## Background
A regional assistive-equipment service lends aids to people who can walk or use a wheelchair but can't carry shopping. It wants a personal follower carrier: a small wheeled robot that carries a bag and follows its user. It buys by tender, 1,000 a year for three years, and its own technicians repair returned units.

## Goals
- Carry 23 kg and follow 1 to 2 m behind the user, at 1.1 m/s on the level.
- Run 6 hours of errands on one charge, moving three quarters of the time.
- Climb 1:12 ramps, hold on them without power, and cross 10 mm door sills.
- Stop within 0.5 m, also down a ramp. A stop control must work even if the software hangs.
- Be pushable by hand when the battery is flat.
- Stow without tools in a car boot.

## Constraints
- In use: at most 650 mm long and 600 mm wide. Stowed: 800 x 600 x 400 mm.
- Mass at most 12 kg, so that one person can lift it.
- People will lean on it: 210 N down on its upper end. The support that holds the bag open must take 110 N at its front, on either side. Both may act at once.
- Pavements, shops and drizzle; splashes from below.
- Price to the service: 1,500 euros.
- The maker is a small electromechanical assembly firm working by hand at benches. Tooling must be paid back over 3,000 units, and large moulds must open in two halves without moving side cores.
- Technicians have ordinary hand tools and circlip pliers.

**Design reasoning**

## What 23 kg asks of the wheels

I size for 33 kg in all, or 324 N. The load's centre lies 140 mm behind the drive axle and the trailing caster touches 438 mm behind it, so each drive wheel carries 324 x 298 / 438 / 2 = 110 N.

| Case, per drive wheel | Needed | Available |
|---|---|---|
| 1:12 ramp | 324 / 12 x 0.075 / 2 = 1.0 N m | 1.85 N m rated |
| 10 mm sill | 110 x 0.037 = 4.1 N m | 5 N m peak |
| Holding on the ramp, no current | 1.0 N m | 4.5 N m brake |

The leaning load acts 61 mm behind the axle and the bag load 25 mm behind it. Neither can tip the robot forward.

## Three wheels, a neck and a bag frame

| Choice | Taken | Alternative | Why it loses |
|---|---|---|---|
| Running gear | two driven wheels, one caster | two driven, two casters | each caster sweeps a 100 mm radius, so two side by side need a 400 mm tail; four contacts also rock on a sill |
| Drive wheel | 150 mm | 100 mm | a square 10 mm sill asks a grip of 0.75 instead of 0.58 |
| Finding the user | ultrasonic beacon worn by the user, with a radio start signal | camera | at some 5 W more, 90 Wh last 4.7 h |
| Neck's root | cast aluminium fork | cheeks moulded with the deck | the lock's thread would press on plastic with 33 MPa; I allow 20 |

Steering comes from the speed difference of the driven wheels. The price has no room for a third motor.

The receivers stand 240 mm apart in pods on the head. A user 5 degrees off line gives a path difference of 240 x sin 5 = 21 mm, or 61 microseconds, which a small controller can time.

## Both drives in one tube

An 80 mm aluminium tube, 392 mm long, is axle beam and motor housing. The two 42 mm gearmotors lie back to back with 32 mm between their encoders. A cam in that gap parts both brakes' release levers when a small lever under the tube is turned across it. The robot can then be pushed.

The gearboxes carry no wheel load. Each stub axle runs in two 6001 bearings 30 mm apart, and the outer one sees 110 x 46 / 30 = 169 N. An Oldham coupling rated at 7 N m passes the torque and accepts 0.5 mm of offset between axle and gearbox.

## A neck that locks and folds

With both rated loads on, the neck's hinge sees 210 x 0.332 + 110 x 0.368 = 110 N m. The locking pin sits 27 mm from the pivot and takes 4.1 kN. On an 8 mm pin that is 81 MPa in shear, and 4,100 x 3.5 / 50 = 287 MPa in bending between plate and guide. With the 210 N on the middle of the head both rise by 6%; hardened steel yields at over twice that.

The moulded neck covers are not asked to bear this. A bent steel tube, 18 x 4 mm, runs inside them. Just above the hinge plates it sees 114 N m, or 121 with the 210 N on the middle of the head, 33 mm further forward. With a section modulus of 518 mm3 the latter is 234 MPa, against a yield of 355: a factor of 1.52. Beside the welds 1.5 is usual, leaning repeats, and a break would let the user fall; a 3 mm wall would reach only 1.35. A 4 mm wall that is a tenth thin, as tube standards allow, gives 1.46, so the tube must be ordered with 4 mm as its least wall. Before release the welds must stand a test of repeated leaning.

The neck folds 50 degrees forward, 7 short of the head touching the floor. The bag frame first folds up 55 degrees on its own pivot. Friction washers under a disc spring hold it there with about 1.5 N m, against its weight's 0.75.

## Getting the neck's load into a plastic deck

This is the hardest joint. With the caster trailing, all loads give about 95 N m at the fork's heel screws. Two tongues run forward under the deck, so that the heels press on their bosses and four toe screws, 68 mm further on, pull: 95 / 0.068 / 4 = 350 N each. I estimate that an M6 insert pulls out at about 3 kN.

Two beams beside the battery run past the deep cross rib. Without them no deep lengthwise rib passes it, and the deck would hinge there.

The caster's swivel bearing sits in the fork too, so driving loads bypass the neck hinge.

## Pieces and processes at 1,000 a year

| Pieces | Material | Process | What it asks of the shape |
|---|---|---|---|
| Deck | PP-GF30 | injection moulding | ribs, draft; side holes drilled in a jig, so no side cores |
| Cover, hoods, pods | ABS | injection moulding | 2 to 2.5 mm walls |
| Neck covers, head | PC-ABS | injection moulding | halves whose sections are centred past the parting, for draft |
| Wheel hub | PA6-GF30 | moulded, then turned and broached | tyre cured on it |
| Rear fork | A356 | gravity die casting, milled | 1.2 mm stock in slot and bearing seat |
| Bag frame | A356 | investment casting | 8 mm bars, deeper at the root |
| Cross tube | 6063-T6 | extrusion, bored | one section with a fin for the deck's screws |
| Bearing carriers | 6061-T6 | turning | both bearing seats in one set-up |
| Neck tube | S355 | bending | one plane |
| Hinge plates, lug | S355 | laser cutting, welding | pivots finished after welding |

Press tools for the flat plates would not pay back over 3,000 units, so a laser cuts them. Gearmotors, coupling, bearings, caster wheel, battery, locking plunger and sensors are bought.

## Power, sensing and stopping

The 12.8 V, 7 Ah pack holds 90 Wh. The average errand draw of 13.5 W, taken as 14, gives 6.4 h.

The stop button on the neck clears a hardware latch, which shuts both motor bridges and drops the brakes. The controller can't set the latch while the button is pressed. A watchdog clears it as well.

The brakes give 2 x 4.5 / 0.075 = 120 N. Down a 1:12 ramp 93 N of that is left, or 2.8 m/s2. From 1.24 m/s the robot needs 0.27 m, plus 0.12 m if the brakes take 0.1 s to drop.

A ranger in the chin watches the floor ahead and two in the tail watch behind. The bumper strip on the tube lies behind the tyres, so it is only the last guard.

## One cable past the neck's hinge

A 4 mm six-core cable serves the head. It is clipped on both sides of the seal between deck and fork, so it lies still there. The fold takes 18 mm of cable from an S-bend that holds 24. A steel guard keeps the bend off the turning caster hood. Above the hinge the cable runs inside the neck tube's 10 mm bore.

## Building and opening it

1. Build each drive on the bench, slide both into the tube and screw them fast.
2. Screw the tube under the deck. Fit the caster to the fork, and bolt the fork on from below.
3. Build head and covers on the welded neck, stand it in the fork and pin it.
4. Fit bag frame and battery, close the bottom cover and put on the wheels.

Eight screws open the cover to the battery and main board. The hinge pin has a thread to draw it out by, and with the neck off, the caster's circlip is in reach.

## Check against the brief

| Target | Verdict |
|---|---|
| 23 kg | to be tested: the filled plastic deck has a small margin under lasting load, so a first one must stand a creep test with a full bag |
| 1.1 m/s | met by calculation: 1.24 m/s on the level |
| Following at 1 to 2 m | to be tested |
| 6 h of errands | 6.4 h by calculation, on level ground and with all of a new pack's charge; a thin margin, to be tested; 6 h take 84 of the 90 Wh, so a pack that has lost a tenth misses it, and a larger pack with its bay, or a time for renewal, must be settled before release; driving without pause at full load draws 17.2 W and gives 5.2 h |
| 1:12 ramp, driving and holding | met by calculation |
| 10 mm sill | torque met, 4.1 of 5 N m, with the load centred on the deck; grip to be tested |
| Stop within 0.5 m | 0.4 m by calculation, without the motors' own inertia and if the tyres grip with 120 / 220 = 0.55; to be tested, also on wet ramps: if they slip there, the speed downhill must be lowered |
| Stop despite hung software | provided by the latch; to be tested |
| Pushable with a flat battery | the brake release allows it; the push needed to turn the 32:1 gearboxes is to be tested |
| 210 N and 110 N together | the lock holds by calculation, with the 210 N at the neck tube's end; so does the tube, by a factor of 1.52 with the 210 N on the middle of the head, if its wall is nowhere under 4 mm; the tube's welds, head shell, bag frame's pivot and deck joint to be tested; the fork's tongues, and the bag frame's bars with the 110 N on one side, are still to be worked out |
| 650 x 600 mm in use | met: 573 mm with the caster trailing, 512 over the hub caps |
| 800 x 600 x 400 mm stowed, no tools | met: 693 x 512 mm and under 330 high |
| 12 kg | met: design mass 9.15 kg; a sum of estimates by assembly gives 10.5, so the first unit is weighed |
| Drizzle and splashes | to be tested; the electronics bay is sealed with foam |
| 1,500 euros | not costed; two like drives, a passive caster, laser-cut plates and large moulds without side cores serve it; parts, hours and tooling must be priced before the tender |
| Tooling, hand assembly and service | the tooling's payback is not costed; the large moulds need no side cores; screws, circlips and the threaded pins open with the tools named, but pressed-on bearings need a press, so axle, caster wheel and fork must be sold as spares with their bearings fitted, which makes these spares dearer |

design.py (build123d, millimetres) builds the pieces and their assembly, and ends with product, the parts list, where each made piece names the folder of its shop programs. Its other words: bodies: what moves as one, the first standing still; joins: how the copies of a body hold; joints: a tree, each at 0 in the pose drawn; after: joints that move first; holds_by: the pair that keeps a setting, or hand, or load; stops: copies that meet at the end of a range; couples: gears, screws, belts and cables; followers: pushed along until they touch; rolls: how it runs on the floor; cables: drawn only; order: each copy with the way it comes from, and how far; show: about six seconds of the product at work; along: threaded on before the wire is fixed; flexes: a piece that bends as the hinge; carries: the load of its use; yearly: how many are made in a year; spec: the ratings, loads, sizes and flows of such a product; drives: what moves each axis; tools: tool points with their payload; unit: two parts of one bought reducer or screw. Part 1 of 3:

FILE: design.py
"""Budgee, a three-wheeled carrier that follows its owner. +x is forward, +y the robot's left; the origin is on the floor under the axle."""
import functools
import math

from build123d import *


# ---------------------------------------------------------------- skeleton
wheel_d, track = 150, 440
axle_z = wheel_d / 2
swivel_x, trail = -398, 40
caster_r = 50  # a stock wheel with room under the yoke
neck_pin, neck_fold = (-393, 165), 50  # x, z; degrees forward, 7 short of the head touching the floor
hoop_pin, hoop_fold = (-343, 274), 55  # x, z; degrees upward, 3 short of the hoops touching the neck
neck_foot, neck_heading, head_tilt = (-406, 174), 80, 22
neck_bends = ((480, 35), (365, 60))  # radius, degrees
spine_bends, head_run = (neck_bends[0], (120, 23)), 221  # then straight to the head's centre
draft, rib_draft = 1.5, 0.6  # degrees
shut_draft = 3  # degrees, at an edge where the halves of a mould shut on each other
deck_round, root_round, shell_round = 1.2, 0.8, 0.6  # inside corners of the deck; of cover, bowl and pods; of neck and hood
m4_clear, m5_clear, m6_clear, m3_clear, tapping_pilot = 4.5, 5.5, 6.6, 3.2, 2.4
lead_in, pin_tight, bush_tight, bush_play = 0.5, 0.02, 0.04, 0.06
bearing_tight, shaft_tight, bearing_slip = 0.01, 0.01, 0.01  # a bearing's ring is tight (M7, m5) where its load goes round, and slides (H7) where it stands still

# ---------------------------------------------------------------- deck and fork; outlines are corners (x, y or z, radius)
deck_half = [(-433, 26, 14), (-393, 33, 60), (-344, 10, 39), (-306, 43, 62), (-244, 141, 100), (-176, 210, 153), (-99, 216, 25), (-83, 187, 8), (-10, 187)]
deck_top = [(-440, 156), (-411, 188, 36), (-351, 157, 118), (-305, 120, 126), (-238, 106, 310), (-141, 95, 430), (-5, 113)]
deck_under = [(-5, 35), (-205, 42, 300), (-300, 73), (-319, 114, 61), (-423, 114, 16), (-440, 131)]
deck_level, deck_lip = 105, -20  # height at which the plan holds; x of the edge on the tube
seam_x, seam_y = -290, 61.5  # joint between moulded deck and cast fork
deck_wall, deep_rib, shallow_rib, rib_root_z = 3.4, 3.1, 2.9, 120
tube_gap = 0.5  # behind the tube
bulkhead_x, cross_x, bay_y, tail_rib_y, wing_ribs_y = -75.5, -194.5, 74.5, 50, (110, 150)
bay_ribs_x = (-163, -135, -107)
beam_edges = {-1: [(-290, 82), (-200, 52)], 1: [(-290, 97), (-263, 97, 40), (-235, 89, 40), (-183, 52)]}  # lower edges of the deck's two beams; the left one arches over the fuse and the leads
cable_ways = [(-81, -70, 100, 170, 49), (-200, -189, 54, 146, 74), (-236, -206, 44, 56, 80), (-220, -212, -56, -44, 58)]  # notches in the ribs: x, x, y, y, top
tongue_z, tongue_t, tongue_end, tongue_y = 80, 10, -199, (12, 46)
toe_z, tongue_ramp = 76, (-260, -224, 60)  # the tongues step down to their toes, where the dished top lies lower; ramp: x, x, radius
heel_x, toe_x, heel_y, outer_toe_y = -276, -208, 21, 37  # the neck's moment presses the heels onto their bosses, and pulls on the four screws at the toes
toes_y = (-outer_toe_y, -heel_y, heel_y, outer_toe_y)
fork_rows = [(heel_x, (-heel_y, heel_y), tongue_z), (toe_x, toes_y, toe_z)]
fork_bolts = [(x, y, z) for x, row, z in fork_rows for y in row]
heel_web = (-290, 71.5)  # from the tail rib through the cover's last boss to here, in the side wall
fin_bolts = [(x, s * y) for x, y in ((-62, 35), (-52, 95), (-62, 156)) for s in (-1, 1)]
cover_bolts = [(x, s * y, z) for x, y, z in ((-56, 174, 45), (-90.5, 83.5, 46), (-205, 153, 53), (-272, 60, 73)) for s in (-1, 1)]
cover_hole = 5.2  # wide, since cover and deck shrink up to 1.1 apart between the far screws
cover_t, cover_gap, cover_well_d, splash_lip = 2.5, 0.5, 9.5, (-27, 180, 43)  # lip under the tube: x, half width, top
rim_high, rim_t, rim_round, rim_level, rim_gap, tape_size = 7, 1.4, 3, 77, 2, (3, 6)  # the cover's rim round the dry bay, and its foam tape
tail_seal_t, tail_seal_half, tail_seal_z, tail_seal_corner, tail_hole_z = 4, 65, (71, 114.5), 2, 86
cable_seal_size, lead_z, lead_d = (73, 12, 6), 51, {"Motor plug": 4.5, "Encoder plug": 3.5, "Signal plug": 2.5}  # the leads at the bulkhead
battery_size, battery_at = (111, 141, 30), (-135, 0, 52)
strap_y, strap_w, strap_t = 79.5, 26, 2
pad_size, pad_t = (80, 100, 5, 6), 3.4  # width, length, thickness, corner; as squeezed
side_pad_size = (12, 60, 4, 3)  # squeezed to 3; the bay takes a pack that is 2 over size
socket_y, socket_size = 62, (11, 5.2, 10)  # on the back of the pack
neck_cable_d, clip_at, fork_clip_at, clip_reach, clip_t = 4, (-221, 65, 66), (-328, -4.5, 118.5), 9, 1  # the neck cable is clipped on both sides of the tail seal
clip_pad_size, clip_thread, floor_bevel = (10, 16), (4, 0.7, 8.5), 2.5  # the fork's pad for its clip; the edge that the cable passes
guard_half, guard_t = [(-375.5, 6.6, 4), (-333, 6.6, 30), (-322, 12, 2)], 1
speaker_at, speaker_ears, speaker_turn, grille, grille_d = (-135, -130, 80), 25, 53, ((7, 6), (14, 12)), 3  # its posts stand on the ribs; grille: radius, holes
ranger_d, ranger_deep, ranger_lead = 16, 13, 10  # barrel; its lead leaves at the side
panel_z, tail_rangers = 85, {"left ranger": (3, 0.82, 1), "right ranger": (3, 0.82, -1)}  # in the rear walls: corner of the plan, share of the way to the next, side
panel_places = {"fuse": (3, 0.4, 1), "switch": (3, 0.62, 1), "jack": (4, 0.23, 1), **tail_rangers}
panel_holes, panel_deep = {"fuse": 13, "switch": 20, "jack": 8, **dict.fromkeys(tail_rangers, ranger_d)}, {"fuse": 32, "switch": 24, "jack": 13}
slot_half, slot_end, slot_r, slot_floor = 16.2, -372, 10, 137  # the neck's slot in the fork
fork_under, fork_wall, cast_stock = 114, 9, 1.2
channel_half = [(-376, 7, 4), (-332, 7, 30), (-309, 26, 6), (-300, 26, 3), (-300, 9, 3), (-280, 9)]
index_r, index_angle, index_d, index_hole, index_slack = 27, 183, 8, 8.2, 0.4  # radial slots
stop_r, stop_angle, stop_d, stop_play, stop_over = 15.5, 244, 8, 0.2, 0.03  # play at the slot's sides and at its ends
plunger_thread, plunger_seat, keeper_d = (12, 1.5), (17, 26.5), 4  # spot face: diameter, y
pin_d, pin_depth = 8, 23  # the pin ends blind in the right cheek, and is drawn out by its thread
hinge_bush, hinge_flange, hinge_cord = (10, 7.5), (15, 1), 1.5  # diameter and length; O-ring round the flange

# ---------------------------------------------------------------- cross tube and drives; z of a drive's pieces is the distance from the middle
tube_d, tube_half = 80, 196
tube_wall, tube_lead, tube_seat, tube_seat_deep = 2.5, 0.8, 76, 58  # both ends are bored to H8
fin_t, fin_reach, fin_half, fin_corner = 4, 72, 166, 8
drive_angle, tube_screws, tube_screw_z, tube_thread, key_hole, key_angle = 180, (-30, 30), 146, (5, 0.8, 11), 9.5, 21
grommet_angle, grommet_d, grommet_y, grommet_rows = 205, 22, 3, {"Motor plug": 0, "Encoder plug": -5, "Signal plug": 5}  # where each pair of leads leaves the tube
bump_d, bump_y, switch_angle, switch_seat, switch_sunk = 12, 105, -10, 16, 1.2
bumper_half, bump_angle, bumper_span, bumper_crest, bumper_high = 164, -21, 35, 22, 5  # span and crest: degrees to each side
bumper_skin, bumper_foot = 1, 6  # mm, degrees
backing_half, backing_span, backing_t, bump_tilt = 162, 20, 1, 5
button_high, button_stroke = 4.15, 3.2  # from the switch's seat; the backing holds it 1 in, and it opens 1.1 further on
carrier_end, motor_seat, cavity_end, nose_end = 139, 141, 166, 210
spigot_d, cavity_d, nose_d, lip_d, flange_t = 75.96, 44, 36, 24, 2
waist_d, waist = (50, 38), (151, 170, 186)  # between the spigot's two lands
seal_z, seal_w, seal_d = 189.5, 2.65, 72.8  # O-ring 72 x 2
drive_bearing, bearing_z = (12, 28, 8), (170, 200)  # 6001
bore_groove, shaft_groove = (29.4, 1.3), (11.5, 1.1)  # DIN 472 and DIN 471
plate_d, plate_t, plate_circle = 68, 3, 57
gear_d, gear_pilot, gear_circle, gear_shaft, gear_ratio = 42, 25, 35, 10, 32  # face of a 42 mm planetary gearbox
gear_len, motor_len, brake_d, brake_len, encoder_len = 42, 60, 32, 14, 6
stirrup_z, stirrup_reach, stirrup_t, stirrup_toe, stirrup_swing = 27, 19, 1.5, 2.8, 10  # the brake's release lever: pivot, radius, thickness, end, degrees
coupling_d, coupling_z, clamp_z, clamp_at, clamp_slit = 25, (142, 167), (148, 161), (3.5, 8.5), 1  # clamp screws: seat, offset
oldham_bore, oldham_web, oldham_lug, oldham_play = 14, 3.5, (6, 3.25), (0.03, 0.25)  # the coupling's disc; lug: width, height; play: in a slot, to each hub's face
key_size, key_deep = (3, 10), (1.8, 1.4)  # DIN 6885: in the shaft, in the hub
axle_ends, stub_d, stub_end, collar_d, collar, axle_flats = (155, 252), 10, 167, 16, (208, 212), 10
flats_z, stub_fit, hub_seat_d, axle_thread, thread_relief, centre_deep = (214, 239), 9.99, 11.96, (8, 1.25), (6.2, 2), 2.4
rim_r, rim_half = 51, 24
hub_wall, hub_boss_r, hub_boss, hub_pilot, hub_ribs, hub_rib_top = 3, 10, (-8, 19), 2.2, 8, 6
tyre_side = [(50.6, 24), (57, 27), (66, 24.8), (71, 19.5), (74, 11)]  # radius, half width
cap_high = 12
cap_wall, hook_long, hook_w, hook_t = 2, 16, 14, 1.6
pry_size, pry_angle = (8, 2), 198  # notch for a blade, beside one hook
hub_bore, catch_r, catch_deep, catch_w, catch_bead = (12, 10.05), 48, 11, 4, 0.6  # bore: diameter, across the flats

# ---------------------------------------------------------------- brake release, under the middle of the tube; z is the distance from the tube's axis, x runs along it
release_hole, release_bore, release_foot, release_face, release_play = 15, 10, 30, 43.5, 0.2
release_saddle, release_screws, release_well = (40, 19, 5), (-14, 14), (6.2, 1.8)  # length, width, corner; M3 in the tube's wall
cam_size, cam_z, cam_collar, cam_seal = (5, 11, 1), 17, (13, 1.5), (7.7, 33, 2.15)  # seal: groove's diameter, place and width for an O-ring 7.5 x 1.5
cam_spigot, cam_thread, lever_size = (8, 6), (4, 0.7, 7), (34, 13, 2.5)  # spigot: diameter, across the flats

# ---------------------------------------------------------------- caster
swivel_bearing, caster_bearing = (15, 35, 15.9), (10, 26, 8)  # 3202 and 6000
swivel_groove, swivel_edge, swivel_lip_d, swivel_cap_size = (37, 1.6), 1.3, 28, (4, 1.2)  # DIN 472; cap: height, skin
stem_d, stem_foot_d, stem_groove, stem_lead = 14.96, 18, (14.3, 1.1), 0.4  # DIN 471
caster_half, caster_edge = 21, 35  # edge: the tread's radius at its sides; narrowed for the yoke
hat_d, hat_bore, hat_waist, hat_lead = 14, 8.2, 9.8, 0.8  # the wheel's two top-hat spacers
yoke_t, yoke_w, yoke_crown, yoke_flat, yoke_half, yoke_bend, yoke_lean, yoke_hole = 4, 22, 53, 8, 24, 35, 45, 8.2  # 3 clear of the tread all round
hood_r, hood_half, hood_rise, hood_edge = 59.5, 48.5, 2, (-25, 10)  # lower edge: height from the axle, degrees
hood_wall, hood_socket, hood_reach = 2, (18.6, 15.5), (9, 9)  # socket: outside, bore; depth of each screw's pilot
horn_r, horn_z = (16.5, 20), (17, 61.5)  # hood and horn swing 2.5 under the fork
hood_screws = [(-trail + s * 13.6, 53) for s in (-1, 1)]

# ---------------------------------------------------------------- neck and hoops
neck_rows = [(5, 11.6), (55, 12), (105, 13.3), (155, 16), (205, 19.3), (255, 22.5), (305, 25.6), (355, 29), (405, 33.2), (455, 38.4), (505, 43), (555, 46.5), (585, 48)]
neck_wall, fairing_blend, shell_reach = 2.2, 2, (11, 15, 17, 20, 9)  # the fairing's edge inside; depth of each screw's pilot
grip_at, grip_tilt, grip_size, grip_round = (-150, 532), 23, (63, 10), 1  # the bar over the hole is 6 x 36 at its thinnest
fairing_at, fairing_tilt, fairing_size = (-133, 497), 15, (104, 52, 17)
neck_screws = [(225, -13.3), (290, 15.5), (358, -19), (485, 32), (463, -34.8)]  # length, offset forward; the last ties the halves of the handle
neck_saddles, grip_ribs = (160, 260, 372, 497), (-30, -7)
spine_d, spine_wall, spine_tail, spine_short = 18, 4, 17, 36
halt_at, halt_pad, halt_hole, halt_deep, halt_way = (335, -4), (34, 28.5), 16.2, 15, (4, 12.5)  # stop button on the left shell: length, offset; pad: diameter, y; its lead's way: width, top
halt_notch, halt_nut = (1.8, 9.8), 19  # key notch of IEC 60947-5-1: width, radius; the nut's flats
hinge_t, lug_t, lug_nose, lug_root = 6, 15, 11, (96, 122)
lug_chin, lug_relief, lug_play = (-16, -9.5), 0.6, 0.3  # the stop face, below the pivot; play in the shells
hinge_corners = [(10.5, 11.5, 10), (-35.5, 11.5, 10), (-35.5, -12, 12), (-23, -27.6, 8), (2, -27.6, 8), (15.5, -19, 8)]  # about the pin; stood on the slot's floor, it is within the pin's lead-in
pivot_corners, jig_hole = [hinge_corners[0], (-23, 11.5, 4), (-27, -11.5, 4), (10.5, -11.5, 10)], 6  # the right plate; the welding jig's pin goes through both
hoop_half = [(-388, 27, 9), (-359, 32, 40), (-307, 9, 30), (-258, 52, 136), (-209, 137, 190), (-139, 210, 147), (-51, 224, 47), (-20, 151, 117), (-24, 51, 83), (-121, 9, 240), (-198, 4, 300), (-277, 7.5)]
hoop_top = [(-394, 288), (-368, 301, 30), (-337, 287, 100), (-264, 239, 170), (-178, 215, 410), (-87, 216, 600), (-5, 220)]
hoop_under = [(-5, 212), (-87, 208, 608), (-179, 207, 418), (-272, 226.5, 130), (-315, 259, 40), (-370, 254, 40), (-394, 264)]  # deeper at the roots, so that one hoop bears the whole bag
hoop_bar, hoop_level, hoop_jaw, hoop_root = 8, 218, 17, (-283, 30, 7.8, 6)  # root of a window: x, outer y, inner y, corner radius
washer_t, jaw_play, jaw_ramp, hoop_keeper_y = 1.6, 1.9, 21, -13.5  # the left jaw stands off for the disc spring, and both are ramped over the pivot to pass the neck
hoop_seat, pivot_d, pivot_bush_d, pivot_play = lug_t / 2 + washer_t, 10, 12, 0.04
pivot_land, pivot_thread, pivot_relief, pivot_socket = (13, 14.2), (14, 1), (12.2, 2), (6, 5, 6.1, 6.5)  # land: diameter, y of its end; socket: flats, depth, pilot, its depth
pivot_ends, pivot_floor = (-17.3, 22), -18  # y; the screw ends blind in the right jaw
disc_size, disc_high = (20, 10.2, 0.8), (1.35, 1.05)  # DIN 2093 B 20; free, and as set to 550 N

# ---------------------------------------------------------------- head; x looks ahead, z through the crown
head_r, head_high = 66, 56.5
head_sink = 1.5  # draft at the rims
head_wall, pod_wall, lens_flange = 2.4, 2, 1.4
visor_gap, visor_wall, visor_back = 1.2, 2.5, (-6, 6)  # rear edge: x at the rim, degrees of lean
eye_angle, eye_size, eye_z = 29, (23, 27), -14
pod_at, pod_size = (-4.4, 56, -3.3), (14.5, 79, 30.5)
receiver_y, boot_d = 120, 14
boot_hole, boot_len, boot_seat, boot_mouth, receiver_size = 13.75, 12.5, 2, 7, (10, 7)
pod_screw, pod_tongue, pod_web, pod_hole, nut_leaf = (-12, 33, -20), (11, 2, 6), (70, 138), 3.4, 0.5  # tongue: width, thickness, end past the screw; web: y
head_plate, head_plate_t, plate_screws = (20, 44), 3, [(-46, -16), (-46, 16)]
skull_screws, skull_z = [(-27, -24), (-27, 24)], 18
visor_screws, visor_z = [(30, -24), (30, 24)], 37
foil_x, foil_d, foil_way = 12, 30, 10
ranger_at, ranger_down = (20, -52.7), 72  # in the chin; it looks 50 degrees under the horizon
pod_plug_y, pod_plug_size = 72, (5.9, 4.5, 12)

# ---------------------------------------------------------------- boards
board_t, board_corner = 1.6, 3
main_size, main_at, main_holes = (90, 100), (-134, 135, 86), [(u, v) for u in (-40, 40) for v in (-45, 45)]
main_plugs = {"J1": ("Battery plug", 0, -1), "J2": ("Motor plug", -29, 42), "J3": ("Motor plug", 29, 42), "J4": ("Encoder plug", -16, 44), "J5": ("Encoder plug", 16, 44),
              "J6": ("Signal plug", -4, 44), "J7": ("Signal plug", 4, 44), "J8": ("Neck plug", -32, -30), "J9": ("Signal plug", -14, -14), "J10": ("Signal plug", -40, -8),
              "J11": ("Ranger plug", -24, -38), "J12": ("Ranger plug", 28, -37)}
head_size, head_at, head_holes = (56, 54), (10, 0, -32), [(-23, -22), (-23, 22), (23, 0)]
head_plugs = {"J1": ("Neck plug", -20, 0), "J2": ("Signal plug", -11, -23), "J3": ("Signal plug", -11, 23), "J4": ("Signal plug", 21.5, 23.8), "J5": ("Signal plug", -2, 23), "J6": ("Ranger plug", 12.5, -23.5)}
aerial_at = (22, -8)
power_pins = {"Battery plug": (5, 1.8), "Motor plug": (3.96, 1.7)}  # pitch and hole of XT30 and JST VH
plug_sizes = {"Battery plug": (10.2, 5.2, 16), "Motor plug": (7.9, 8.5, 15), "Encoder plug": (13.9, 4.5, 8), "Neck plug": (13.9, 4.5, 8), "Ranger plug": (9.9, 4.5, 8), "Signal plug": (5.9, 4.5, 8)}

UP, DOWN, LEFT, RIGHT, AHEAD, BACK = (Vector(v) for v in ((0, 0, 1), (0, 0, -1), (0, 1, 0), (0, -1, 0), (1, 0, 0), (-1, 0, 0)))
CUT, KEEP, BASE = Mode.SUBTRACT, Mode.INTERSECT, (Align.CENTER, Align.CENTER, Align.MIN)


# ================================================================ outlines and plain bodies
def tan(degrees):
    return math.tan(math.radians(degrees))


def way(degrees, r=1.0):
    return Vector(r * math.cos(math.radians(degrees)), r * math.sin(math.radians(degrees)))


def xz(p, y=0.0):
    """A point of the side view, in space."""
    x, z = tuple(p)[:2]
    return Vector(x, y, z)


def outline(corners, grow=0.0):
    """A closed wire of lines and arcs through corners (a, b, radius), moved outward by grow."""
    points = [Vector(*tuple(c)[:2]) for c in corners]
    hand = math.copysign(1, sum(a.cross(b).Z for a, b in zip(points, points[1:] + points[:1])))
    stops = []
    for k, (p, c) in enumerate(zip(points, map(tuple, corners))):
        u, v = (p - points[k - 1]).normalized(), (points[(k + 1) % len(points)] - p).normalized()
        turn = math.atan2(u.cross(v).Z, u.dot(v))
        p = p + Vector(u.Y + v.Y, -u.X - v.X) * (hand * grow / (1 + u.dot(v)))
        r = c[2] + grow * hand * math.copysign(1, turn) if len(c) > 2 and c[2] else 0
        run = r * abs(math.tan(turn / 2))
        stops.append((p - u * run, p + (v - u).normalized() * r * (1 / math.cos(turn / 2) - 1), p + v * run) if r > 0 else (p,))
    edges = []
    for a, b in zip(stops, stops[1:] + stops[:1]):
        edges += [Edge.make_three_point_arc(*a)] if len(a) > 1 else []
        edges += [Edge.make_line(a[-1], b[0])] if (a[-1] - b[0]).length > 1e-6 else []
    return Wire(edges)


def both(half):
    return [*half, *((c[0], -c[1], *c[2:]) for c in half[::-1])]


def oblong(x0, x1, y0, y1, r=0):
    return [(x0, y0, r), (x1, y0, r), (x1, y1, r), (x0, y1, r)]


def side(corners):
    """A section in the XZ plane, to revolve."""
    return Plane.XZ * Face(outline(corners))


def drafted(corners, z0, z1, level, angle, grow=0.0):
    """A prism from z0 to z1 that has the outline at level and narrows upward by angle."""
    return Solid.make_loft([outline(corners, grow + (level - z) * tan(angle)).moved(Location((0, 0, z))) for z in (z0, z1)], ruled=True)


def across(corners, grow=0.0, half=320.0):
    """A side view, drawn out to both sides."""
    return Solid.extrude(Plane.XZ.offset(-half) * Face(outline(corners, grow)), (0, -2 * half, 0))


def rod(d, at, along, length, taper=0.0):
    """A pin or hole of diameter d at its start, widening by taper degrees a side."""
    plane = Plane(Vector(at), z_dir=Vector(along))
    return Solid.make_cone(d / 2, d / 2 + length * tan(taper), length, plane) if taper else Solid.make_cylinder(d / 2, length, plane)


def tapped(d, pitch, at, along, depth):
    """A blind tapped hole, with its core hole three pitches deeper and the drill's point."""
    core, deep = (d - pitch) / 2, depth + 3 * pitch
    hole = Solid.revolve(side([(0, 0), (d / 2, 0), (d / 2, depth), (core, depth), (core, deep), (0, deep + core / tan(59))]), 360, Axis.Z)
    return Plane(Vector(at), z_dir=Vector(along)) * hole


def rib(a, b, tip, root, thick):
    """A wall from a to b, thick at height root and thinning to its edge at height tip."""
    a, b = Vector(*a), Vector(*b)
    n = (b - a).normalized().cross(UP)
    rings = [Wire.make_polygon([p + n * s * t / 2 + UP * z for p, s in ((a - e, 1), (b + e, 1), (b + e, -1), (a - e, -1))])
             for z, t in ((root, thick), (tip, thick - 2 * abs(root - tip) * tan(rib_draft))) for e in [(b - a).normalized() * t / 2]]
    return Solid.make_loft(rings, ruled=True)


def creases(shape, hollow=True, degrees=60):
    """The edges at which two faces turn by more than degrees: a piece's inside corners or, if not hollow, the edges of the room that forms them."""
    sides = {}
    for face in shape.faces():
        for edge in face.edges():
            sides.setdefault(edge, []).append((face.normal_at(edge @ 0.5), edge % 0.5))
    pairs = [(edge, *s) for edge, s in sides.items() if len(s) == 2]
    return ShapeList(edge for edge, (a, along), (b, _) in pairs if a.get_angle(b) > degrees and (a.cross(b).dot(along) < 0) == hollow)


def uprights(shape):
    """The outside corners that stand upright, but for their draft."""
    return [e for e in creases(shape, False) if abs((e % 0.5).Z) > 0.9]


def ellipsoid(a, b, c, poles):
    return Solid.make_sphere(1, poles).transform_geometry(Matrix([[a, 0, 0, 0], [0, b, 0, 0], [0, 0, c, 0], [0, 0, 0, 1]]))


def ovoid(r, high, z=0.0):
    """A flattened ball about Z."""
    arc = Edge.make_bezier((0, 0, -high), (2 * r, 0, -high), (2 * r, 0, high), (0, 0, high), weights=[3, 1, 1, 3])  # half an ellipse
    return Solid.revolve(Face(Wire([arc, Edge.make_line(arc @ 1, arc @ 0)])), 360, Axis.Z).moved(Location((0, 0, z), (0, 0, 140)))


def beyond(plane, size=700.0):
    """All that lies on the plane's +z side."""
    return Solid.make_box(2 * size, 2 * size, size, Plane(plane.from_local_coords((-size, -size, 0)), plane.x_dir, plane.z_dir))


def station(bends, s):
    """The section plane s along the neck or spine: z runs along it, y forward and down."""
    p, heading = Vector(*neck_foot), neck_heading
    for r, turn in bends:
        t = max(min(math.degrees(s / r), turn), 0)
        p, heading, s = p + way(heading - t / 2, 2 * r * math.sin(math.radians(t / 2))), heading - t, s - r * math.radians(t)
    return Plane(xz(p + way(heading, s)), x_dir=RIGHT, z_dir=xz(way(heading)))


spine_knots = [0, *(sum(r * math.radians(t) for r, t in spine_bends[:k]) for k in (1, 2))]
spine_end = spine_knots[-1] + head_run - spine_short
HEAD = Location(station(spine_bends, spine_knots[-1] + head_run).origin, (0, -head_tilt, 0))
CASTER = Location((swivel_x + trail, 0, caster_r))
YOKE = CASTER * Location((0, 0, 0), (0, -yoke_lean, 0))
SHELL = Plane(station(neck_bends, 300).origin, x_dir=station(neck_bends, 300).z_dir, z_dir=LEFT).location
MAIN = Plane(main_at, x_dir=LEFT, z_dir=DOWN).location
SIDE = Plane.XZ.location
FLIP = Plane((0, 0, 0), x_dir=LEFT, z_dir=DOWN).location  # end for end, and a quarter turn
RELEASE = Plane((0, 0, axle_z), x_dir=LEFT, z_dir=DOWN).location
HALT = Plane(station(neck_bends, halt_at[0]).from_local_coords((-halt_pad[1], halt_at[1], 0)), x_dir=station(neck_bends, halt_at[0]).z_dir, z_dir=LEFT).location
RANGER = Plane(xz(ranger_at), x_dir=LEFT, z_dir=xz(way(-ranger_down)))  # in the head; z looks out
index_at, stop_at = (Vector(*neck_pin) + way(a, r) for a, r in ((index_angle, index_r), (stop_angle, stop_r)))


def facing(at, along, x_dir=None):
    return Plane(Vector(at), x_dir=x_dir, z_dir=Vector(along)).location


def drive(s):
    """Where the drive of the left (1) or right (-1) side lies."""
    return facing((0, 0, axle_z), LEFT * s, xz(way(drive_angle)))


def panel(name):
    """The outer face of the deck's rear wall at a panel part, z outward and y down."""
    corner, share, s = panel_places[name]
    a, b = (Vector(x, s * y) for x, y, _ in deck_half[corner:corner + 2])
    out = UP.cross(b - a).normalized() * s
    return Plane(a + (b - a) * share + out * (deck_level - panel_z) * tan(draft) + UP * panel_z, x_dir=(b - a) * s, z_dir=out + UP * tan(draft))


def spot(place, *p):
    return (place * Location(Vector(*p))).position


# ================================================================ deck, cover and fork
def deck_plan(grow=0.0):
    return drafted(both(deck_half), 25, 195, deck_level, draft, grow)


def under_top(grow=0.0):
    return across([*deck_top, (60, 113), (60, -40), (-480, -40), (-480, 156)], grow)


def under_deck(grow=0.0):
    return across([*deck_under, (-520, 131), (-520, -60), (90, -60), (90, 35)], grow)


def behind_seam(shift=0.0):
    """The fork's share of the plan; the seam turns to meet the flanks square."""
    wedge = drafted(both([(-480, seam_y + 20), (seam_x - 32, seam_y + 20), (seam_x + 32, seam_y - 20)]), 20, 200, deck_level, shut_draft, shift)
    return wedge - beyond(Plane((seam_x + shift, 0, deck_level), z_dir=AHEAD + UP * tan(draft)))


def tube_room():
    """What the deck leaves free for the tube, open downward."""
    r = tube_d / 2 + 0.1
    top, corner = axle_z + r, -tube_gap - r * tan(45 - shut_draft / 2)
    return across([(corner - (top + 30) * tan(shut_draft), -30), (corner, top, r), (deck_lip + 140, top), (deck_lip + 140, -30)])


bay_front = bulkhead_x - deep_rib / 2 + (rib_root_z - rim_level) * tan(rib_draft)


def dry_bay(grow=0.0, angle=draft):
    """The room of battery and board from above: inside the deck's wall, between bulkhead and tail seal."""
    ends = oblong(seam_x + tail_seal_t, bay_front, -250, 250)
    return (drafted(both(deck_half), 25, 90, rim_level, angle, grow - deck_wall + (deck_level - rim_level) * tan(draft))
            & drafted(ends, 25, 90, rim_level, min(angle, rib_draft), grow))


@functools.cache
def top_at(x):
    return (under_top() & rod(0.1, (x, 0, 0), UP, 200)).bounding_box().max.Z


def ceiling(x):
    """The height to which a hole under the deck is cored."""
    return round(top_at(x) - deck_wall + 0.2, 1)


def insert_boss(x, y, z, size, length):
    """A boss that hangs from the deck, and its cored hole with a straight seat for an insert."""
    return rod(2 * size + 1.2, (x, y, z), UP, 125 - z, rib_draft), [rod(size + 1, (x, y, z), UP, length + 0.5), rod(size + 0.9, (x, y, z), UP, ceiling(x) - z, -rib_draft)]


clip_post = Vector(clip_at) + BACK * clip_reach + UP * (neck_cable_d / 2 + clip_t)
front_plugs = [main_plugs[f"J{k}"] for k in range(2, 8)]


def deck_moulding():
    fin_top, tongue_top, toe_top, battery_top = axle_z + fin_t / 2, tongue_z + tongue_t, toe_z + tongue_t, battery_at[2] + battery_size[2] + pad_t
    web_x, web_y, _ = cover_bolts[-1]
    deep = [((cross_x, -220), (cross_x, 220)), *(((seam_x + 6, y), (cross_x, y)) for y in (-tail_rib_y, tail_rib_y))]
    shallow = [*(((cross_x, y), (bulkhead_x, y), battery_top) for y in toes_y),
               *(((x, -bay_y), (x, bay_y), battery_top) for x in bay_ribs_x),
               *(((cross_x, s * y), (bulkhead_x, s * y), tongue_top) for y in wing_ribs_y for s in (-1, 1)),
               *(((battery_at[0], s * bay_y), (battery_at[0], s * 220), tongue_top) for s in (-1, 1)),
               *(((seam_x + 6, y), (toe_x, y), tongue_top + 0.5) for y in toes_y),
               *(((toe_x, y), (cross_x, y), toe_top + 0.5) for y in toes_y),
               ((heel_x, -tail_rib_y), (heel_x, tail_rib_y), tongue_top + 0.5), ((toe_x, -outer_toe_y), (toe_x, outer_toe_y), toe_top + 0.5),
               *(((web_x, s * web_y), (x, s * y), tongue_z) for x, y in ((web_x, tail_rib_y), heel_web) for s in (-1, 1)),
               *(((bulkhead_x, y), (-30, y), fin_top + 0.5) for _, y in fin_bolts)]
    bosses = [*(insert_boss(x, y, z + tongue_t, 6, 12) for x, y, z in fork_bolts), *(insert_boss(x, y, fin_top, 5, 9) for x, y in fin_bolts),
              *(insert_boss(battery_at[0], s * strap_y, battery_at[2], 5, 9) for s in (-1, 1)), *(insert_boss(x, y, z, 4, 8) for x, y, z in (*cover_bolts, clip_post))]
    posts = [*(spot(MAIN, u, v, 0) for u, v in main_holes), *(Vector(speaker_at) + way(speaker_turn, s * speaker_ears) for s in (-1, 1))]
    with BuildPart() as walls:
        add([rib(a, b, 30, rib_root_z, deep_rib) for a, b in deep])
        add(under_deck(cover_t + rim_high + 0.5) - dry_bay(-rim_gap - rim_t - 3), mode=CUT)  # room for the cover's rim
        add(rib((bulkhead_x, -220), (bulkhead_x, 220), 30, rib_root_z, deep_rib))
        add(under_deck(cover_t + 0.5), mode=CUT)
        for *plan, top in cable_ways:
            add(drafted(oblong(*plan), 25, top, top, 3), mode=CUT)
    with BuildPart() as beams:  # beside the battery, and on through the cross rib to the fork's heels
        for s, edge in beam_edges.items():
            add(rib((seam_x + 6, s * bay_y), (bulkhead_x, s * bay_y), battery_at[2], rib_root_z, shallow_rib))
            add(Location((0, s * bay_y, 0)) * across([*edge, (edge[-1][0], 25), (edge[0][0], 25)], half=shallow_rib), mode=CUT)
    with BuildPart() as room:
        add(deck_plan(-deck_wall))
        add(under_top(-deck_wall), mode=KEEP)
        add([*walls.solids(), *beams.solids(), *(rib(a, b, z, rib_root_z, shallow_rib) for a, b, z in shallow)], mode=CUT)
        add([*(boss for boss, _ in bosses), *(rod(6.5, p, UP, 30, rib_draft) for p in posts)], mode=CUT)
    with BuildPart() as deck:
        add(deck_plan())
        add(under_top(), mode=KEEP)
        add([under_deck(), behind_seam(), tube_room(), beyond(Plane.YZ.offset(deck_lip))], mode=CUT)
        add(room.part, mode=CUT)
        corners = [e for e in creases(deck.part) if max((e @ 0).Z, (e @ 1).Z) > tongue_top + 2]  # all that reach the top
        add([*(h for _, holes in bosses for h in holes), *(rod(tapping_pilot, p, UP, ceiling(p.X) - p.Z, -rib_draft) for p in posts)], mode=CUT)
        with BuildSketch(Plane.YZ.offset(bulkhead_x - deep_rib)):  # a slot for each lead from the tube
            for kind, u, _ in front_plugs:
                with Locations((main_at[1] + u, lead_z - 3)):
                    SlotCenterToCenter(6, lead_d[kind] + 0.2, rotation=90)
        extrude(amount=2 * deep_rib, mode=CUT)
        fillet(corners, deck_round)
    return deck.part


def make_deck():
    with BuildPart() as deck:
        add(deck_moulding())
        add([rod(d, panel(name).offset(1).origin, -panel(name).z_dir, 6) for name, d in panel_holes.items()], mode=CUT)
    return deck.part


def cover_wells(grow=0.0):
    return [rod(cover_well_d + 2 * grow, (x, y, z - cover_t + grow), DOWN, 20, 2) for x, y, z in cover_bolts]


def rim_face(grow=0.0, angle=draft):
    """A face of the cover's rim or of its tape: the dry bay with its corners rounded."""
    bay = dry_bay(grow - rim_gap, angle)
    return bay.fillet(rim_round + min(grow, 0), uprights(bay))


def make_bottom_cover():
    edge = -deck_wall - cover_gap
    x, half, top = splash_lip
    with BuildPart() as rim:
        add(rim_face())
        add(rim_face(-rim_t, -rib_draft), mode=CUT)
        add(under_deck(cover_t + rim_high), mode=KEEP)
    with BuildPart() as cups:
        add(rib((x, -half), (x, half), top, 30, 2))  # the trough behind the lip drains at its ends
        fillet(uprights(cups.part), root_round)
        add([*cover_wells(cover_t), rim.part])
        add(under_deck(1), mode=CUT)
    with BuildPart() as cover:
        add(deck_plan(edge))
        add(under_deck(cover_t), mode=KEEP)
        add([under_deck(), beyond(Plane((seam_x + 2, 0, 70), z_dir=BACK + UP * tan(draft))), beyond(Plane((deck_lip - 3, 0, 36), z_dir=AHEAD + UP * tan(draft)))], mode=CUT)
        add(cups.part)
        add([*cover_wells(), *(rod(cover_hole, (x, y, z + 1), DOWN, 6) for x, y, z in cover_bolts)], mode=CUT)
        with Locations((*speaker_at[:2], 40)):  # speaker grille
            for r, count in grille:
                with PolarLocations(r, count):
                    Cylinder(grille_d / 2, 12, mode=CUT)
        fillet(creases(cover.part), root_round)
    return cover.part


def make_tail_seal():
    """Closes the deck's open end against the fork, round the tongues and the neck cable; x runs across, y is the height."""
    with BuildPart() as seal:
        with BuildSketch():
            add(Face(outline(oblong(-tail_seal_half, tail_seal_half, *tail_seal_z, tail_seal_corner))))
            add([Face(outline(oblong(s * tongue_y[0], s * tongue_y[1], tongue_z, tongue_z + tongue_t, 0.5))) for s in (-1, 1)], mode=CUT)
            with Locations((0, tail_hole_z)):
                Circle(neck_cable_d / 2, mode=CUT)
        extrude(amount=tail_seal_t)
    return seal.part


def make_cable_seal():
    """It lies on the cover, and presses the six leads into the slots of the bulkhead."""
    wide, high, thick = cable_seal_size
    with BuildPart() as seal:
        with BuildSketch():
            Rectangle(wide, high, align=(Align.CENTER, Align.MIN))
            for kind, u, _ in front_plugs:
                with Locations((u, 0)):
                    Circle(lead_d[kind] / 2, mode=CUT)
        extrude(amount=thick)
    return seal.part


def fork_channel(grow=0.0):
    """The hollow under the fork's waist, which is also the way of the neck cable."""
    with BuildPart() as hollow:
        add(drafted(both(channel_half), 65, 175, 120, shut_draft, grow))
        add(under_top(grow - fork_wall), mode=KEEP)
    return hollow.part


def slot_plan():
    return [(-450, -slot_half), (slot_end, -slot_half, slot_r), (slot_end, slot_half, slot_r), (-450, slot_half)]


def swivel_core(grow=0.0):
    return rod(swivel_bearing[1] - 2 * (cast_stock - grow), (swivel_x, 0, fork_under - 1), UP, swivel_top - fork_under + 1 - cast_stock + grow, -3)


clip_pad = Vector(fork_clip_at) + LEFT * clip_reach + DOWN * (neck_cable_d / 2 - clip_t)
guard_z = clip_pad.Z - 2 * clip_t - guard_t


def under_tongues(rise=0.0):
    """All that lies below the tongues' underside, raised by rise."""
    start, end, r = tongue_ramp
    return across([(-480, 0), (-480, tongue_z + rise), (start, tongue_z + rise, r), (end, toe_z + rise, r), (60, toe_z + rise), (60, 0)])


def fork_casting():
    (long, wide), edge = clip_pad_size, channel_half[0][0]
    with BuildPart() as tongues:
        add([drafted(oblong(seam_x - 4, tongue_end, s * tongue_y[0], s * tongue_y[1], 3), toe_z - 1, tongue_z + tongue_t + 1, tongue_z, 3) for s in (-1, 1)])
        add(under_tongues(tongue_t), mode=KEEP)
        add(under_tongues(), mode=CUT)
    with BuildPart() as casting:
        add(deck_plan())
        add(under_top(), mode=KEEP)
        add(behind_seam(-0.2), mode=KEEP)
        add([under_deck(), fork_channel()], mode=CUT)
        add(beyond(Plane((seam_x + 0.3, 0, tongue_z), z_dir=AHEAD + DOWN * tan(draft))), mode=CUT)  # draft under the tongues
        add(tongues.solids())
        add(drafted(slot_plan(), slot_floor + cast_stock, 200, 180, -draft, -cast_stock), mode=CUT)
        add(swivel_core(), mode=CUT)
        add(drafted(oblong(clip_pad.X - long / 2, clip_pad.X + long / 2, 0, wide, 2), clip_pad.Z, 150, clip_pad.Z, -3) & under_top(-fork_wall / 2))
        add(across([(edge - floor_bevel - 2, slot_floor + 2), (edge + 2, slot_floor - floor_bevel - 2), (edge + 2, slot_floor + 2)], half=5), mode=CUT)
    return casting.part


swivel_z = fork_under + swivel_edge + swivel_groove[1]
swivel_top = swivel_z + swivel_bearing[2]


def make_rear_fork():
    with BuildPart() as fork:
        add(fork_casting())
        with BuildSketch(Plane.XY.offset(slot_floor)):
            add(Face(outline(slot_plan())))
        extrude(amount=60, mode=CUT)
        add([rod(swivel_bearing[1] - bearing_tight, (swivel_x, 0, swivel_top), DOWN, 30), rod(swivel_lip_d, (swivel_x, 0, fork_under), UP, 30)], mode=CUT)
        add([rod(swivel_bearing[1] - 1, (swivel_x, 0, fork_under + lead_in + 0.5), DOWN, 1.2, 45), rod(swivel_groove[0], (swivel_x, 0, swivel_z), DOWN, swivel_groove[1])], mode=CUT)
        add([rod(m6_clear, (x, y, z - 1), UP, tongue_t + 2) for x, y, z in fork_bolts], mode=CUT)
        add([rod(pin_d - pin_tight, xz(neck_pin, -pin_depth - 1), LEFT, 70), tapped(*clip_thread[:2], clip_pad, UP, clip_thread[2])], mode=CUT)
        add([rod(d, xz(p), LEFT, 40) for d, p in ((plunger_thread[0], index_at), (stop_d - pin_tight, stop_at))], mode=CUT)
        add(rod(plunger_seat[0], xz(index_at, plunger_seat[1]), LEFT, 10), mode=CUT)
    return fork.part


def make_cable_guard():
    """Floors the fork's channel, so that the cable's slack can't sag onto the hood; the channel's walls keep it from turning."""
    with BuildPart() as guard:
        with BuildSketch():
            add(Face(outline(both(guard_half))))
            with Locations((clip_pad.X, clip_pad.Y)):
                Circle(m4_clear / 2, mode=CUT)
        extrude(amount=guard_t, dir=UP)
    return guard.part


def make_battery_strap():
    with BuildPart() as strap:
        with BuildSketch():
            RectangleRounded(strap_w, 2 * strap_y + 16, 6)
            with GridLocations(0, 2 * strap_y, 1, 2):
                Circle(m5_clear / 2, mode=CUT)
        extrude(amount=strap_t)
    return strap.part


def foam_pad(wide, long, thick, corner):
    with BuildPart() as pad:
        with BuildSketch():
            RectangleRounded(wide, long, corner)
        extrude(amount=thick)
    return pad.part


def make_battery_pad():
    return foam_pad(*pad_size)


def make_side_pad():
    return foam_pad(*side_pad_size)


# ================================================================ cross tube and drives
def tube_section():
    with BuildSketch() as section:
        Circle(tube_d / 2)
        with Locations((-fin_reach, 0)):
            RectangleRounded(fin_reach - tube_d / 2 + tube_wall - 0.5, fin_t, 1, align=(Align.MIN, Align.CENTER))
        Circle(tube_d / 2 - tube_wall, mode=CUT)
    return section.sketch


def tube_holes():
    """Diameter, place on the outside and way in of each hole through the tube's wall."""
    holes = [*((m5_clear, drive_angle + a, s * tube_screw_z) for a in tube_screws for s in (-1, 1)), (grommet_d, grommet_angle, 0), (release_hole, -90, 0)]
    return [(d, xz(way(a, tube_d / 2), y), -xz(way(a))) for d, a, y in holes]


switch_seats = [Plane(xz(way(switch_angle, tube_d / 2 - switch_sunk), s * bump_y), z_dir=xz(way(switch_angle))) for s in (1, -1)]


def make_cross_tube():
    with BuildPart() as tube:
        extrude(Plane.XZ * tube_section(), amount=tube_half, both=True)
        with BuildSketch():  # the fin ends inside the deck
            with Locations([(-tube_d / 2 - 25.02, s * (fin_half + 25)) for s in (-1, 1)]):
                RectangleRounded(50, 50, fin_corner)
        extrude(amount=fin_t, both=True, mode=CUT)
        add([*(rod(d, at - into, into, 7) for d, at, into in tube_holes()), *(rod(3, (0, y, -tube_d / 2), UP, 5) for y in release_screws)], mode=CUT)
        add([h for p in switch_seats for h in (rod(bump_d, p.origin, -p.z_dir, 5), rod(switch_seat, p.origin, p.z_dir, 3))], mode=CUT)  # the switches lie below the tube's face
        for s in (-1, 1):
            add([rod(tube_seat, (0, s * tube_half, 0), RIGHT * s, tube_seat_deep), rod(tube_seat - 0.2, (0, s * (tube_half - tube_lead - 0.1), 0), LEFT * s, 2, 45)], mode=CUT)
        with Locations([(x, y, 0) for x, y in fin_bolts]):
            Cylinder(m5_clear / 2, 2 * fin_t, mode=CUT)
    return tube.part


release_seat = release_face - release_well[1]
cam_shoulder = release_face + release_play
cam_end = cam_shoulder + lever_size[2] - 0.1

def release_moulding():
    (long, wide, corner), r = release_saddle, tube_d / 2
    with BuildPart() as bush:
        add(drafted(oblong(-long / 2, long / 2, -wide / 2, wide / 2, corner), r - 2, release_face, release_face, draft))
        add(rod(tube_d, (-long, 0, 0), AHEAD, 2 * long), mode=CUT)
        add(rod(release_hole - 0.2, (0, 0, r + 1), DOWN, r + 1 - release_foot, -rib_draft))
        add([rod(release_bore - 0.2, (0, 0, release_foot), UP, 20, -rib_draft), rod(release_bore - 0.5, (0, 0, release_foot + 2), DOWN, 2.5, 20)], mode=CUT)
        add([h for x in release_screws for h in (rod(m3_clear, (x, 0, r - 1), UP, 5), rod(release_well[0], (x, 0, release_seat), UP, 3, draft))], mode=CUT)
    return bush.part


def make_release_bush():
    """Bedded on the tube in sealant."""
    with BuildPart() as bush:
        add(release_moulding())
        add(rod(release_bore, (0, 0, release_foot), UP, 20), mode=CUT)
    return bush.part


def double_d(d, flats):
    with BuildSketch() as section:
        Circle(d / 2)
        Rectangle(2 * d, flats, mode=KEEP)
    return section.sketch


def make_release_cam():
    """A quarter turn parts both brakes' levers; their springs then hold it on its flat ends, past centre."""
    (thin, wide, corner), (groove_d, groove, groove_w) = cam_size, cam_seal
    r, collar_r, top = (release_bore - release_play) / 2, cam_collar[0] / 2, release_foot - release_play
    with BuildPart() as cam:
        revolve(side([(0, top - cam_collar[1]), (collar_r, top - cam_collar[1]), (collar_r, top), (r, top), (r, groove), (groove_d / 2, groove), (groove_d / 2, groove + groove_w),
                      (r, groove + groove_w), (r, cam_shoulder), (0, cam_shoulder)]), Axis.Z)
        with BuildSketch(Plane.XY.offset(cam_z)):
            RectangleRounded(thin, wide, corner)
        extrude(amount=top - cam_collar[1] - cam_z)
        extrude(Plane.XY.offset(cam_shoulder) * double_d(*cam_spigot), amount=cam_end - cam_shoulder)
        add(tapped(*cam_thread[:2], (0, 0, cam_end), DOWN, cam_thread[2]), mode=CUT)
    return cam.part


def make_release_lever():
    """Along the tube the brakes work; across it the wheels are free."""
    long, wide, thick = lever_size
    with BuildPart() as lever:
        with BuildSketch():
            with Locations((long / 2, 0)):
                SlotCenterToCenter(long, wide)
            add(double_d(*(v + release_play for v in cam_spigot)), mode=CUT)
        extrude(amount=thick)
    return lever.part


def bumper_section():
    """A hollow strip of 40 Shore rubber; its two skirts are the spring."""
    r, crest, foot = tube_d / 2, tube_d / 2 + bumper_high, bumper_span - bumper_foot
    with BuildSketch() as section:
        with BuildLine():
            for a, at in ((bumper_crest, crest), (bumper_crest - 0.5, crest - bumper_skin)):
                ThreePointArc(way(-a, at), (at, 0), way(a, at))
            for s in (-1, 1):
                Polyline(way(s * bumper_crest, crest), way(s * (foot + 1), r + bumper_skin), way(s * bumper_span, r + bumper_skin), way(s * bumper_span, r))
                RadiusArc(way(s * bumper_span, r), way(s * foot, r), s * r)
                Line(way(s * foot, r), way(s * (bumper_crest - 0.5), crest - bumper_skin))
        make_face()
    return section.sketch


def make_bumper():
    with BuildPart() as bumper:
        extrude(bumper_section(), amount=bumper_half, both=True)
    return bumper.part


backing_r = tube_d / 2 + bumper_high - bumper_skin - backing_t


def make_bumper_backing():
    """Carries a hit anywhere on the strip to the nearer switch, and lands on the tube after 3 mm."""
    with BuildPart() as backing:
        with BuildSketch():
            Circle(backing_r + backing_t)
            Circle(backing_r, mode=CUT)
            add(Face(outline([(0, 0), way(-backing_span, tube_d), way(backing_span, tube_d)])), mode=KEEP)
        extrude(amount=backing_half, both=True)
    return backing.part


plate_places = [way(45 + 90 * k, plate_circle / 2) for k in range(4)]
gear_places = [way(90 * k, gear_circle / 2) for k in range(4)]
gear_face = motor_seat - plate_t


def make_carrier():
    r, bore, seat_end, c = spigot_d / 2, (drive_bearing[1] + bearing_slip) / 2, bearing_z[1] + drive_bearing[2], lead_in
    with BuildPart() as carrier:
        revolve(side([(plate_d / 2, carrier_end + c), (plate_d / 2 + c, carrier_end), (r - 1, carrier_end), (r, carrier_end + 1), (r, waist[0]),
                      *((d / 2, z) for d, ends in zip(waist_d, (waist[:2], waist[1:])) for z in ends), (r - 1, waist[2]), (r, waist[2] + 1),
                      (r, seal_z), (seal_d / 2, seal_z), (seal_d / 2, seal_z + seal_w), (r, seal_z + seal_w), (r, tube_half), (tube_d / 2, tube_half), (tube_d / 2, tube_half + flange_t),
                      (nose_d / 2, tube_half + flange_t), (nose_d / 2, nose_end - c), (nose_d / 2 - c, nose_end), (lip_d / 2, nose_end), (lip_d / 2, seat_end), (bore, seat_end),
                      (bore, bearing_z[0]), (bore_groove[0] / 2, bearing_z[0]), (bore_groove[0] / 2, bearing_z[0] - bore_groove[1]), (bore, bearing_z[0] - bore_groove[1]),
                      (bore, cavity_end + c), (bore + c, cavity_end), (cavity_d / 2, cavity_end), (cavity_d / 2, motor_seat), (plate_d / 2, motor_seat)]), Axis.Z)
        add([rod(4, p + UP * carrier_end, UP, waist[0] - carrier_end + 1) for p in plate_places], mode=CUT)
        add([tapped(*tube_thread[:2], way(a, r) + UP * tube_screw_z, -way(a), tube_thread[2]) for a in tube_screws], mode=CUT)
        add(rod(key_hole, (0, 0, clamp_z[1]), way(key_angle), r), mode=CUT)  # way to the coupling's outer screw
    return carrier.part


def make_motor_plate():
    with BuildPart() as plate:
        with BuildSketch():
            Circle(plate_d / 2 - 0.1)
            Circle(gear_pilot / 2 + 0.1, mode=CUT)
            with Locations(plate_places + gear_places):
                Circle(m4_clear / 2, mode=CUT)
        extrude(amount=plate_t)
    return plate.part


def key_seat(d, z):
    """The floor of a keyway in a shaft of diameter d; x runs along the shaft."""
    return Plane((d / 2 - key_deep[0], 0, z), x_dir=UP, z_dir=AHEAD)


def parallel_key(less=0.0):
    with BuildPart() as key:
        with BuildSketch():
            SlotOverall(key_size[1], key_size[0] - less)
        extrude(amount=key_size[0])
    return key.part


def make_axle():
    r, stub, groove, (z0, z1), c = (drive_bearing[0] + shaft_tight) / 2, stub_fit / 2, bearing_z[0] - shaft_groove[1], axle_ends, lead_in
    seat, screwed, relief, relief_end = hub_seat_d / 2, axle_thread[0] / 2, thread_relief[0] / 2, flats_z[1] + thread_relief[1]
    with BuildPart() as axle:
        revolve(side([(0, z0), (stub - c, z0), (stub, z0 + c), (stub, stub_end), (r - c, stub_end), (r, stub_end + c), (r, groove), (shaft_groove[0] / 2, groove), (shaft_groove[0] / 2, bearing_z[0]),
                      (r, bearing_z[0]), (r, collar[0]), (collar_d / 2, collar[0]), (collar_d / 2, collar[1]), (seat, collar[1]), (seat, flats_z[1] - c), (seat - c, flats_z[1]),
                      (relief, flats_z[1]), (relief, relief_end), (screwed, relief_end), (screwed, z1 - 2 * c), (screwed - 2 * c, z1), (0, z1)]), Axis.Z)
        add(key_seat(stub_d, clamp_z[1]) * parallel_key(pin_tight), mode=CUT)
        with Locations([(s * (axle_flats / 2 + 5), 0, flats_z[0]) for s in (-1, 1)]):
            Box(10, 20, 30, align=BASE, mode=CUT)
        add([rod(2 * centre_deep * tan(30), (0, 0, z), along, centre_deep - 0.01, -30) for z, along in ((z0, UP), (z1, DOWN))], mode=CUT)
    return axle.part


spacer_size = (16, drive_bearing[0] + 0.1, bearing_z[1] - bearing_z[0] - drive_bearing[2])  # between the inner rings: outside, bore, length


def ring(outside, bore, length):
    with BuildPart() as part:
        with BuildSketch():
            Circle(outside / 2)
            Circle(bore / 2, mode=CUT)
        extrude(amount=length)
    return part.part


def make_drive_spacer():
    return ring(*spacer_size)


rim_line = [(tyre_side[0][0], -rim_half), (rim_r + 0.2, 0), (tyre_side[0][0], rim_half)]
hub_edge = (47, -rim_half - 1)
hub_dish = [(hub_boss_r, hub_boss[0]), (20, hub_boss[0]), (22, -21), (41, -21), (41.2, -rim_half - 1)]  # clears the carrier, and laps its flange as a labyrinth


def hub_room():
    """The hollow on the cap's side, one wall off the dish."""
    (_, boss_z), (step_r, _), (dish_r, dish_z), (lip_r, _), (_, edge_z) = hub_dish
    w, lean = hub_wall, 40 * tan(rib_draft)
    return [(0, 30), (0, hub_boss[1]), (hub_boss_r - 0.8, hub_boss[1]), (hub_boss_r - 0.4, boss_z + w, 1), (step_r + w - 0.4, boss_z + w, 2), (dish_r + w - 0.4, dish_z + w, 1),
            (lip_r + w - 0.4, dish_z + w, 1.5), (lip_r + w - 0.2, edge_z + w, 0.8), (catch_r - lean, edge_z + w, 0.8), (catch_r, rim_half - 1), (catch_r + 0.6, rim_half), (catch_r + 0.6, 30)]


def hub_moulding():
    with BuildPart() as room:
        revolve(side(hub_room()), Axis.Z)
        add([rib(way(a, 8), way(a, rim_r), hub_rib_top, hub_edge[1], 2.2) for a in range(0, 360, 360 // hub_ribs)], mode=CUT)
    with BuildPart() as hub:
        revolve(side([(0, hub_boss[0]), *hub_dish[1:], hub_edge, *rim_line, (0, rim_half)]), Axis.Z)
        add(room.part, mode=CUT)
        add([rod(hub_bore[1] - 0.2, (0, 0, hub_boss[1] + 1), DOWN, 30, -rib_draft), rod(hub_bore[0] + 0.05, (0, 0, hub_boss[0]), UP, hub_pilot)], mode=CUT)
        add(rod(hub_bore[0] - 0.1, (0, 0, hub_boss[0] + lead_in + 0.1), DOWN, 1, 45), mode=CUT)
    return hub.part


def make_hub():
    with BuildPart() as hub:
        add(hub_moulding())
        with BuildSketch(Plane.XY.offset(hub_boss[0])):
            Circle(hub_bore[0] / 2)
            Rectangle(hub_bore[1], 20, mode=KEEP)
        extrude(amount=30, mode=CUT)
        add(rod(2 * (catch_r + catch_bead), (0, 0, rim_half - catch_deep), DOWN, catch_w) - rod(2 * hub_boss_r + 10, (0, 0, 0), UP, 30), mode=CUT)
    return hub.part


def make_tyre():
    with BuildPart() as tyre:
        with BuildSketch(Plane.XZ):
            with BuildLine():
                Spline(*((r, -w) for r, w in tyre_side), (wheel_d / 2, 0), *tyre_side[::-1])
                Polyline(*rim_line)
            make_face()
        revolve(axis=Axis.Z)
    return tyre.part


def cap_ball(grow=0.0):
    r = ((rim_r - 0.7) ** 2 + (cap_high - 1) ** 2) / (2 * (cap_high - 1))
    return Solid.make_sphere(r + grow).moved(Location((0, 0, rim_half + cap_high - r)))


def pry_notch():
    return Rotation(0, 0, pry_angle) * across(oblong(catch_r - 6, rim_r + 4, rim_half - 1, rim_half + pry_size[1]), half=pry_size[0] / 2)


def make_hub_cap():
    r, ledge, tip = catch_r - 0.15, rim_half - catch_deep, rim_half - hook_long
    with BuildPart() as hook:  # goes on over 19 degrees, and is prised off over 45
        revolve(side([(r - hook_t, tip), (r - 0.6, tip), (r + catch_bead, ledge - 1.6), (r + catch_bead, ledge - catch_bead), (r, ledge), (r, 30), (r - hook_t - 0.3, 30)]), Axis.Z)
        Box(rim_r, hook_w, 80, align=(Align.MIN, Align.CENTER, Align.CENTER), mode=KEEP)
    with BuildPart() as cap:
        revolve(side([(0, rim_half), (rim_r - 0.6, rim_half), (rim_r - 0.9, 40), (0, 40)]), Axis.Z)
        add([cap_ball(-cap_wall), pry_notch()], mode=CUT)
        with PolarLocations(0, 4):
            add(hook.part)
        add(cap_ball(), mode=KEEP)
    return cap.part


# ================================================================ caster; yoke, wheel and hood are drawn about the wheel's centre
yoke_knee = yoke_crown - (yoke_half - yoke_flat) * tan(yoke_bend)


def make_caster_yoke():
    inside = [(-yoke_half, -20), (-yoke_half, yoke_knee, yoke_t), (-yoke_flat, yoke_crown, yoke_t), (yoke_flat, yoke_crown, yoke_t), (yoke_half, yoke_knee, yoke_t), (yoke_half, -20)]
    with BuildPart() as yoke:
        with BuildSketch(Plane.YZ):
            add(Face(outline(inside, yoke_t)))
            add(Face(outline(inside)), mode=CUT)
        extrude(amount=yoke_w / 2, both=True)
        with BuildSketch(Plane.XZ):
            with Locations((0, 40)):
                SlotCenterToCenter(80, yoke_w + 0.002, rotation=90)
            Circle(yoke_hole / 2, mode=CUT)
        extrude(amount=40, both=True, mode=KEEP)
    return yoke.part


stem_mitre = caster_r + (yoke_crown + yoke_t) / math.cos(math.radians(yoke_lean)) - trail * tan(yoke_lean)
stem_top = swivel_top + 2.6


def make_caster_stem():
    """It slides into its bearing, after that is pressed into the fork."""
    r, g = stem_d / 2, stem_groove[0] / 2
    with BuildPart() as stem:
        revolve(side([(0, 75), (stem_foot_d / 2, 75), (stem_foot_d / 2, swivel_z), (r, swivel_z), (r, swivel_top), (g, swivel_top), (g, swivel_top + stem_groove[1]),
                      (r, swivel_top + stem_groove[1]), (r, stem_top - stem_lead), (r - stem_lead, stem_top), (0, stem_top)]), Axis.Z)
        split(bisect_by=Plane((0, 0, stem_mitre), z_dir=xz(way(90 + yoke_lean))))
    return stem.part


def make_wheel_spacer():
    """A top hat, tight in its bearing; the two meet inside the wheel, and their chamfers lead it into the yoke."""
    r, bore, waist_r, seat = (caster_bearing[0] + shaft_tight) / 2, hat_bore / 2, hat_waist / 2, caster_half - caster_bearing[2]
    with BuildPart() as spacer:
        revolve(side([(bore, 0), (waist_r, 0), (waist_r, seat - 1), (r, seat), (r, caster_half), (hat_d / 2, caster_half), (hat_d / 2, yoke_half - hat_lead), (hat_d / 2 - hat_lead, yoke_half), (bore, yoke_half)]), Axis.Z)
    return spacer.part


def hood_body(grow=0.0):
    """The left half of hood and horn, running on past the parting."""
    with BuildPart() as body:
        add(ellipsoid(hood_r + grow, hood_half + 1 + grow, hood_r + grow, Plane((0, 0, 0), x_dir=DOWN, z_dir=AHEAD)).moved(Location((0, -1, hood_rise))))
        add(Solid.make_cone(horn_r[0] + grow, horn_r[1] + grow, horn_z[1] - horn_z[0] + 1, Plane((-trail, -0.5, horn_z[0] - grow / 2), x_dir=RIGHT, z_dir=UP))
            - beyond(Plane((0, 0, horn_z[1] + grow), z_dir=UP + LEFT * tan(draft))))
    return body.part


def under_hood():
    return beyond(Plane((0, 0, hood_edge[0]), z_dir=DOWN + LEFT * tan(hood_edge[1])))


def screw_bosses(places, s, reach):
    """Bosses and holes for tapping screws 2.9 that enter a left half (1) and bite in a right half (-1), both drawn as left halves."""
    if s > 0:
        return ([rod(8.6, xz(p, -2), LEFT, 60, rib_draft) for p in places],
                [h for p in places for h in (rod(6, xz(p, 3), LEFT, 60, rib_draft), rod(m3_clear, xz(p, -1), LEFT, 5), rod(5.2, xz(p, -1), LEFT, 2))])
    return [rod(5.8, xz(p, -2), LEFT, 60, rib_draft) for p in places], [rod(tapping_pilot, xz(p, -1.5), LEFT, deep + 1.5, -rib_draft) for p, deep in zip(places, reach)]


def hood(s):
    bosses, holes = screw_bosses(hood_screws, s, hood_reach)
    with BuildPart() as room:
        add(hood_body(-hood_wall))
        add([beyond(Plane.XZ.offset(1)), *bosses, rod(hood_socket[0], (0, yoke_half + yoke_t + 1, 0), LEFT, 25, 1)], mode=CUT)
        rear_boss = xz(hood_screws[0], 8)  # the right one stands too near the wall for a round
        fillet([e for e in creases(room.part, False, 40) if (e @ 0.5).Y > 0 and (s > 0 or (e.center() - rear_boss).length > 6)], shell_round)
    with BuildPart() as half:
        add(hood_body())
        add([beyond(Plane.XZ), under_hood()], mode=CUT)
        add(room.part, mode=CUT)
        add([rod(4.9, xz(p, -0.9), LEFT, 1.5) for p in hood_screws if s < 0])
        # a socket lies over the axle's head or nut, and the horn closes round the stem
        add([*holes, rod(hood_socket[1], (0, yoke_half, 0), LEFT, 20, -1), rod(stem_foot_d + 0.1, (-trail, 0, horn_z[1] - 4), UP, 6)], mode=CUT)
        fillet(creases(half.part).sort_by(Axis.Y)[-1], shell_round)  # the socket's floor
        if s < 0:
            mirror(about=Plane.XZ, mode=Mode.REPLACE)
    return half.part


def make_left_hood():
    return hood(1)


def make_right_hood():
    return hood(-1)
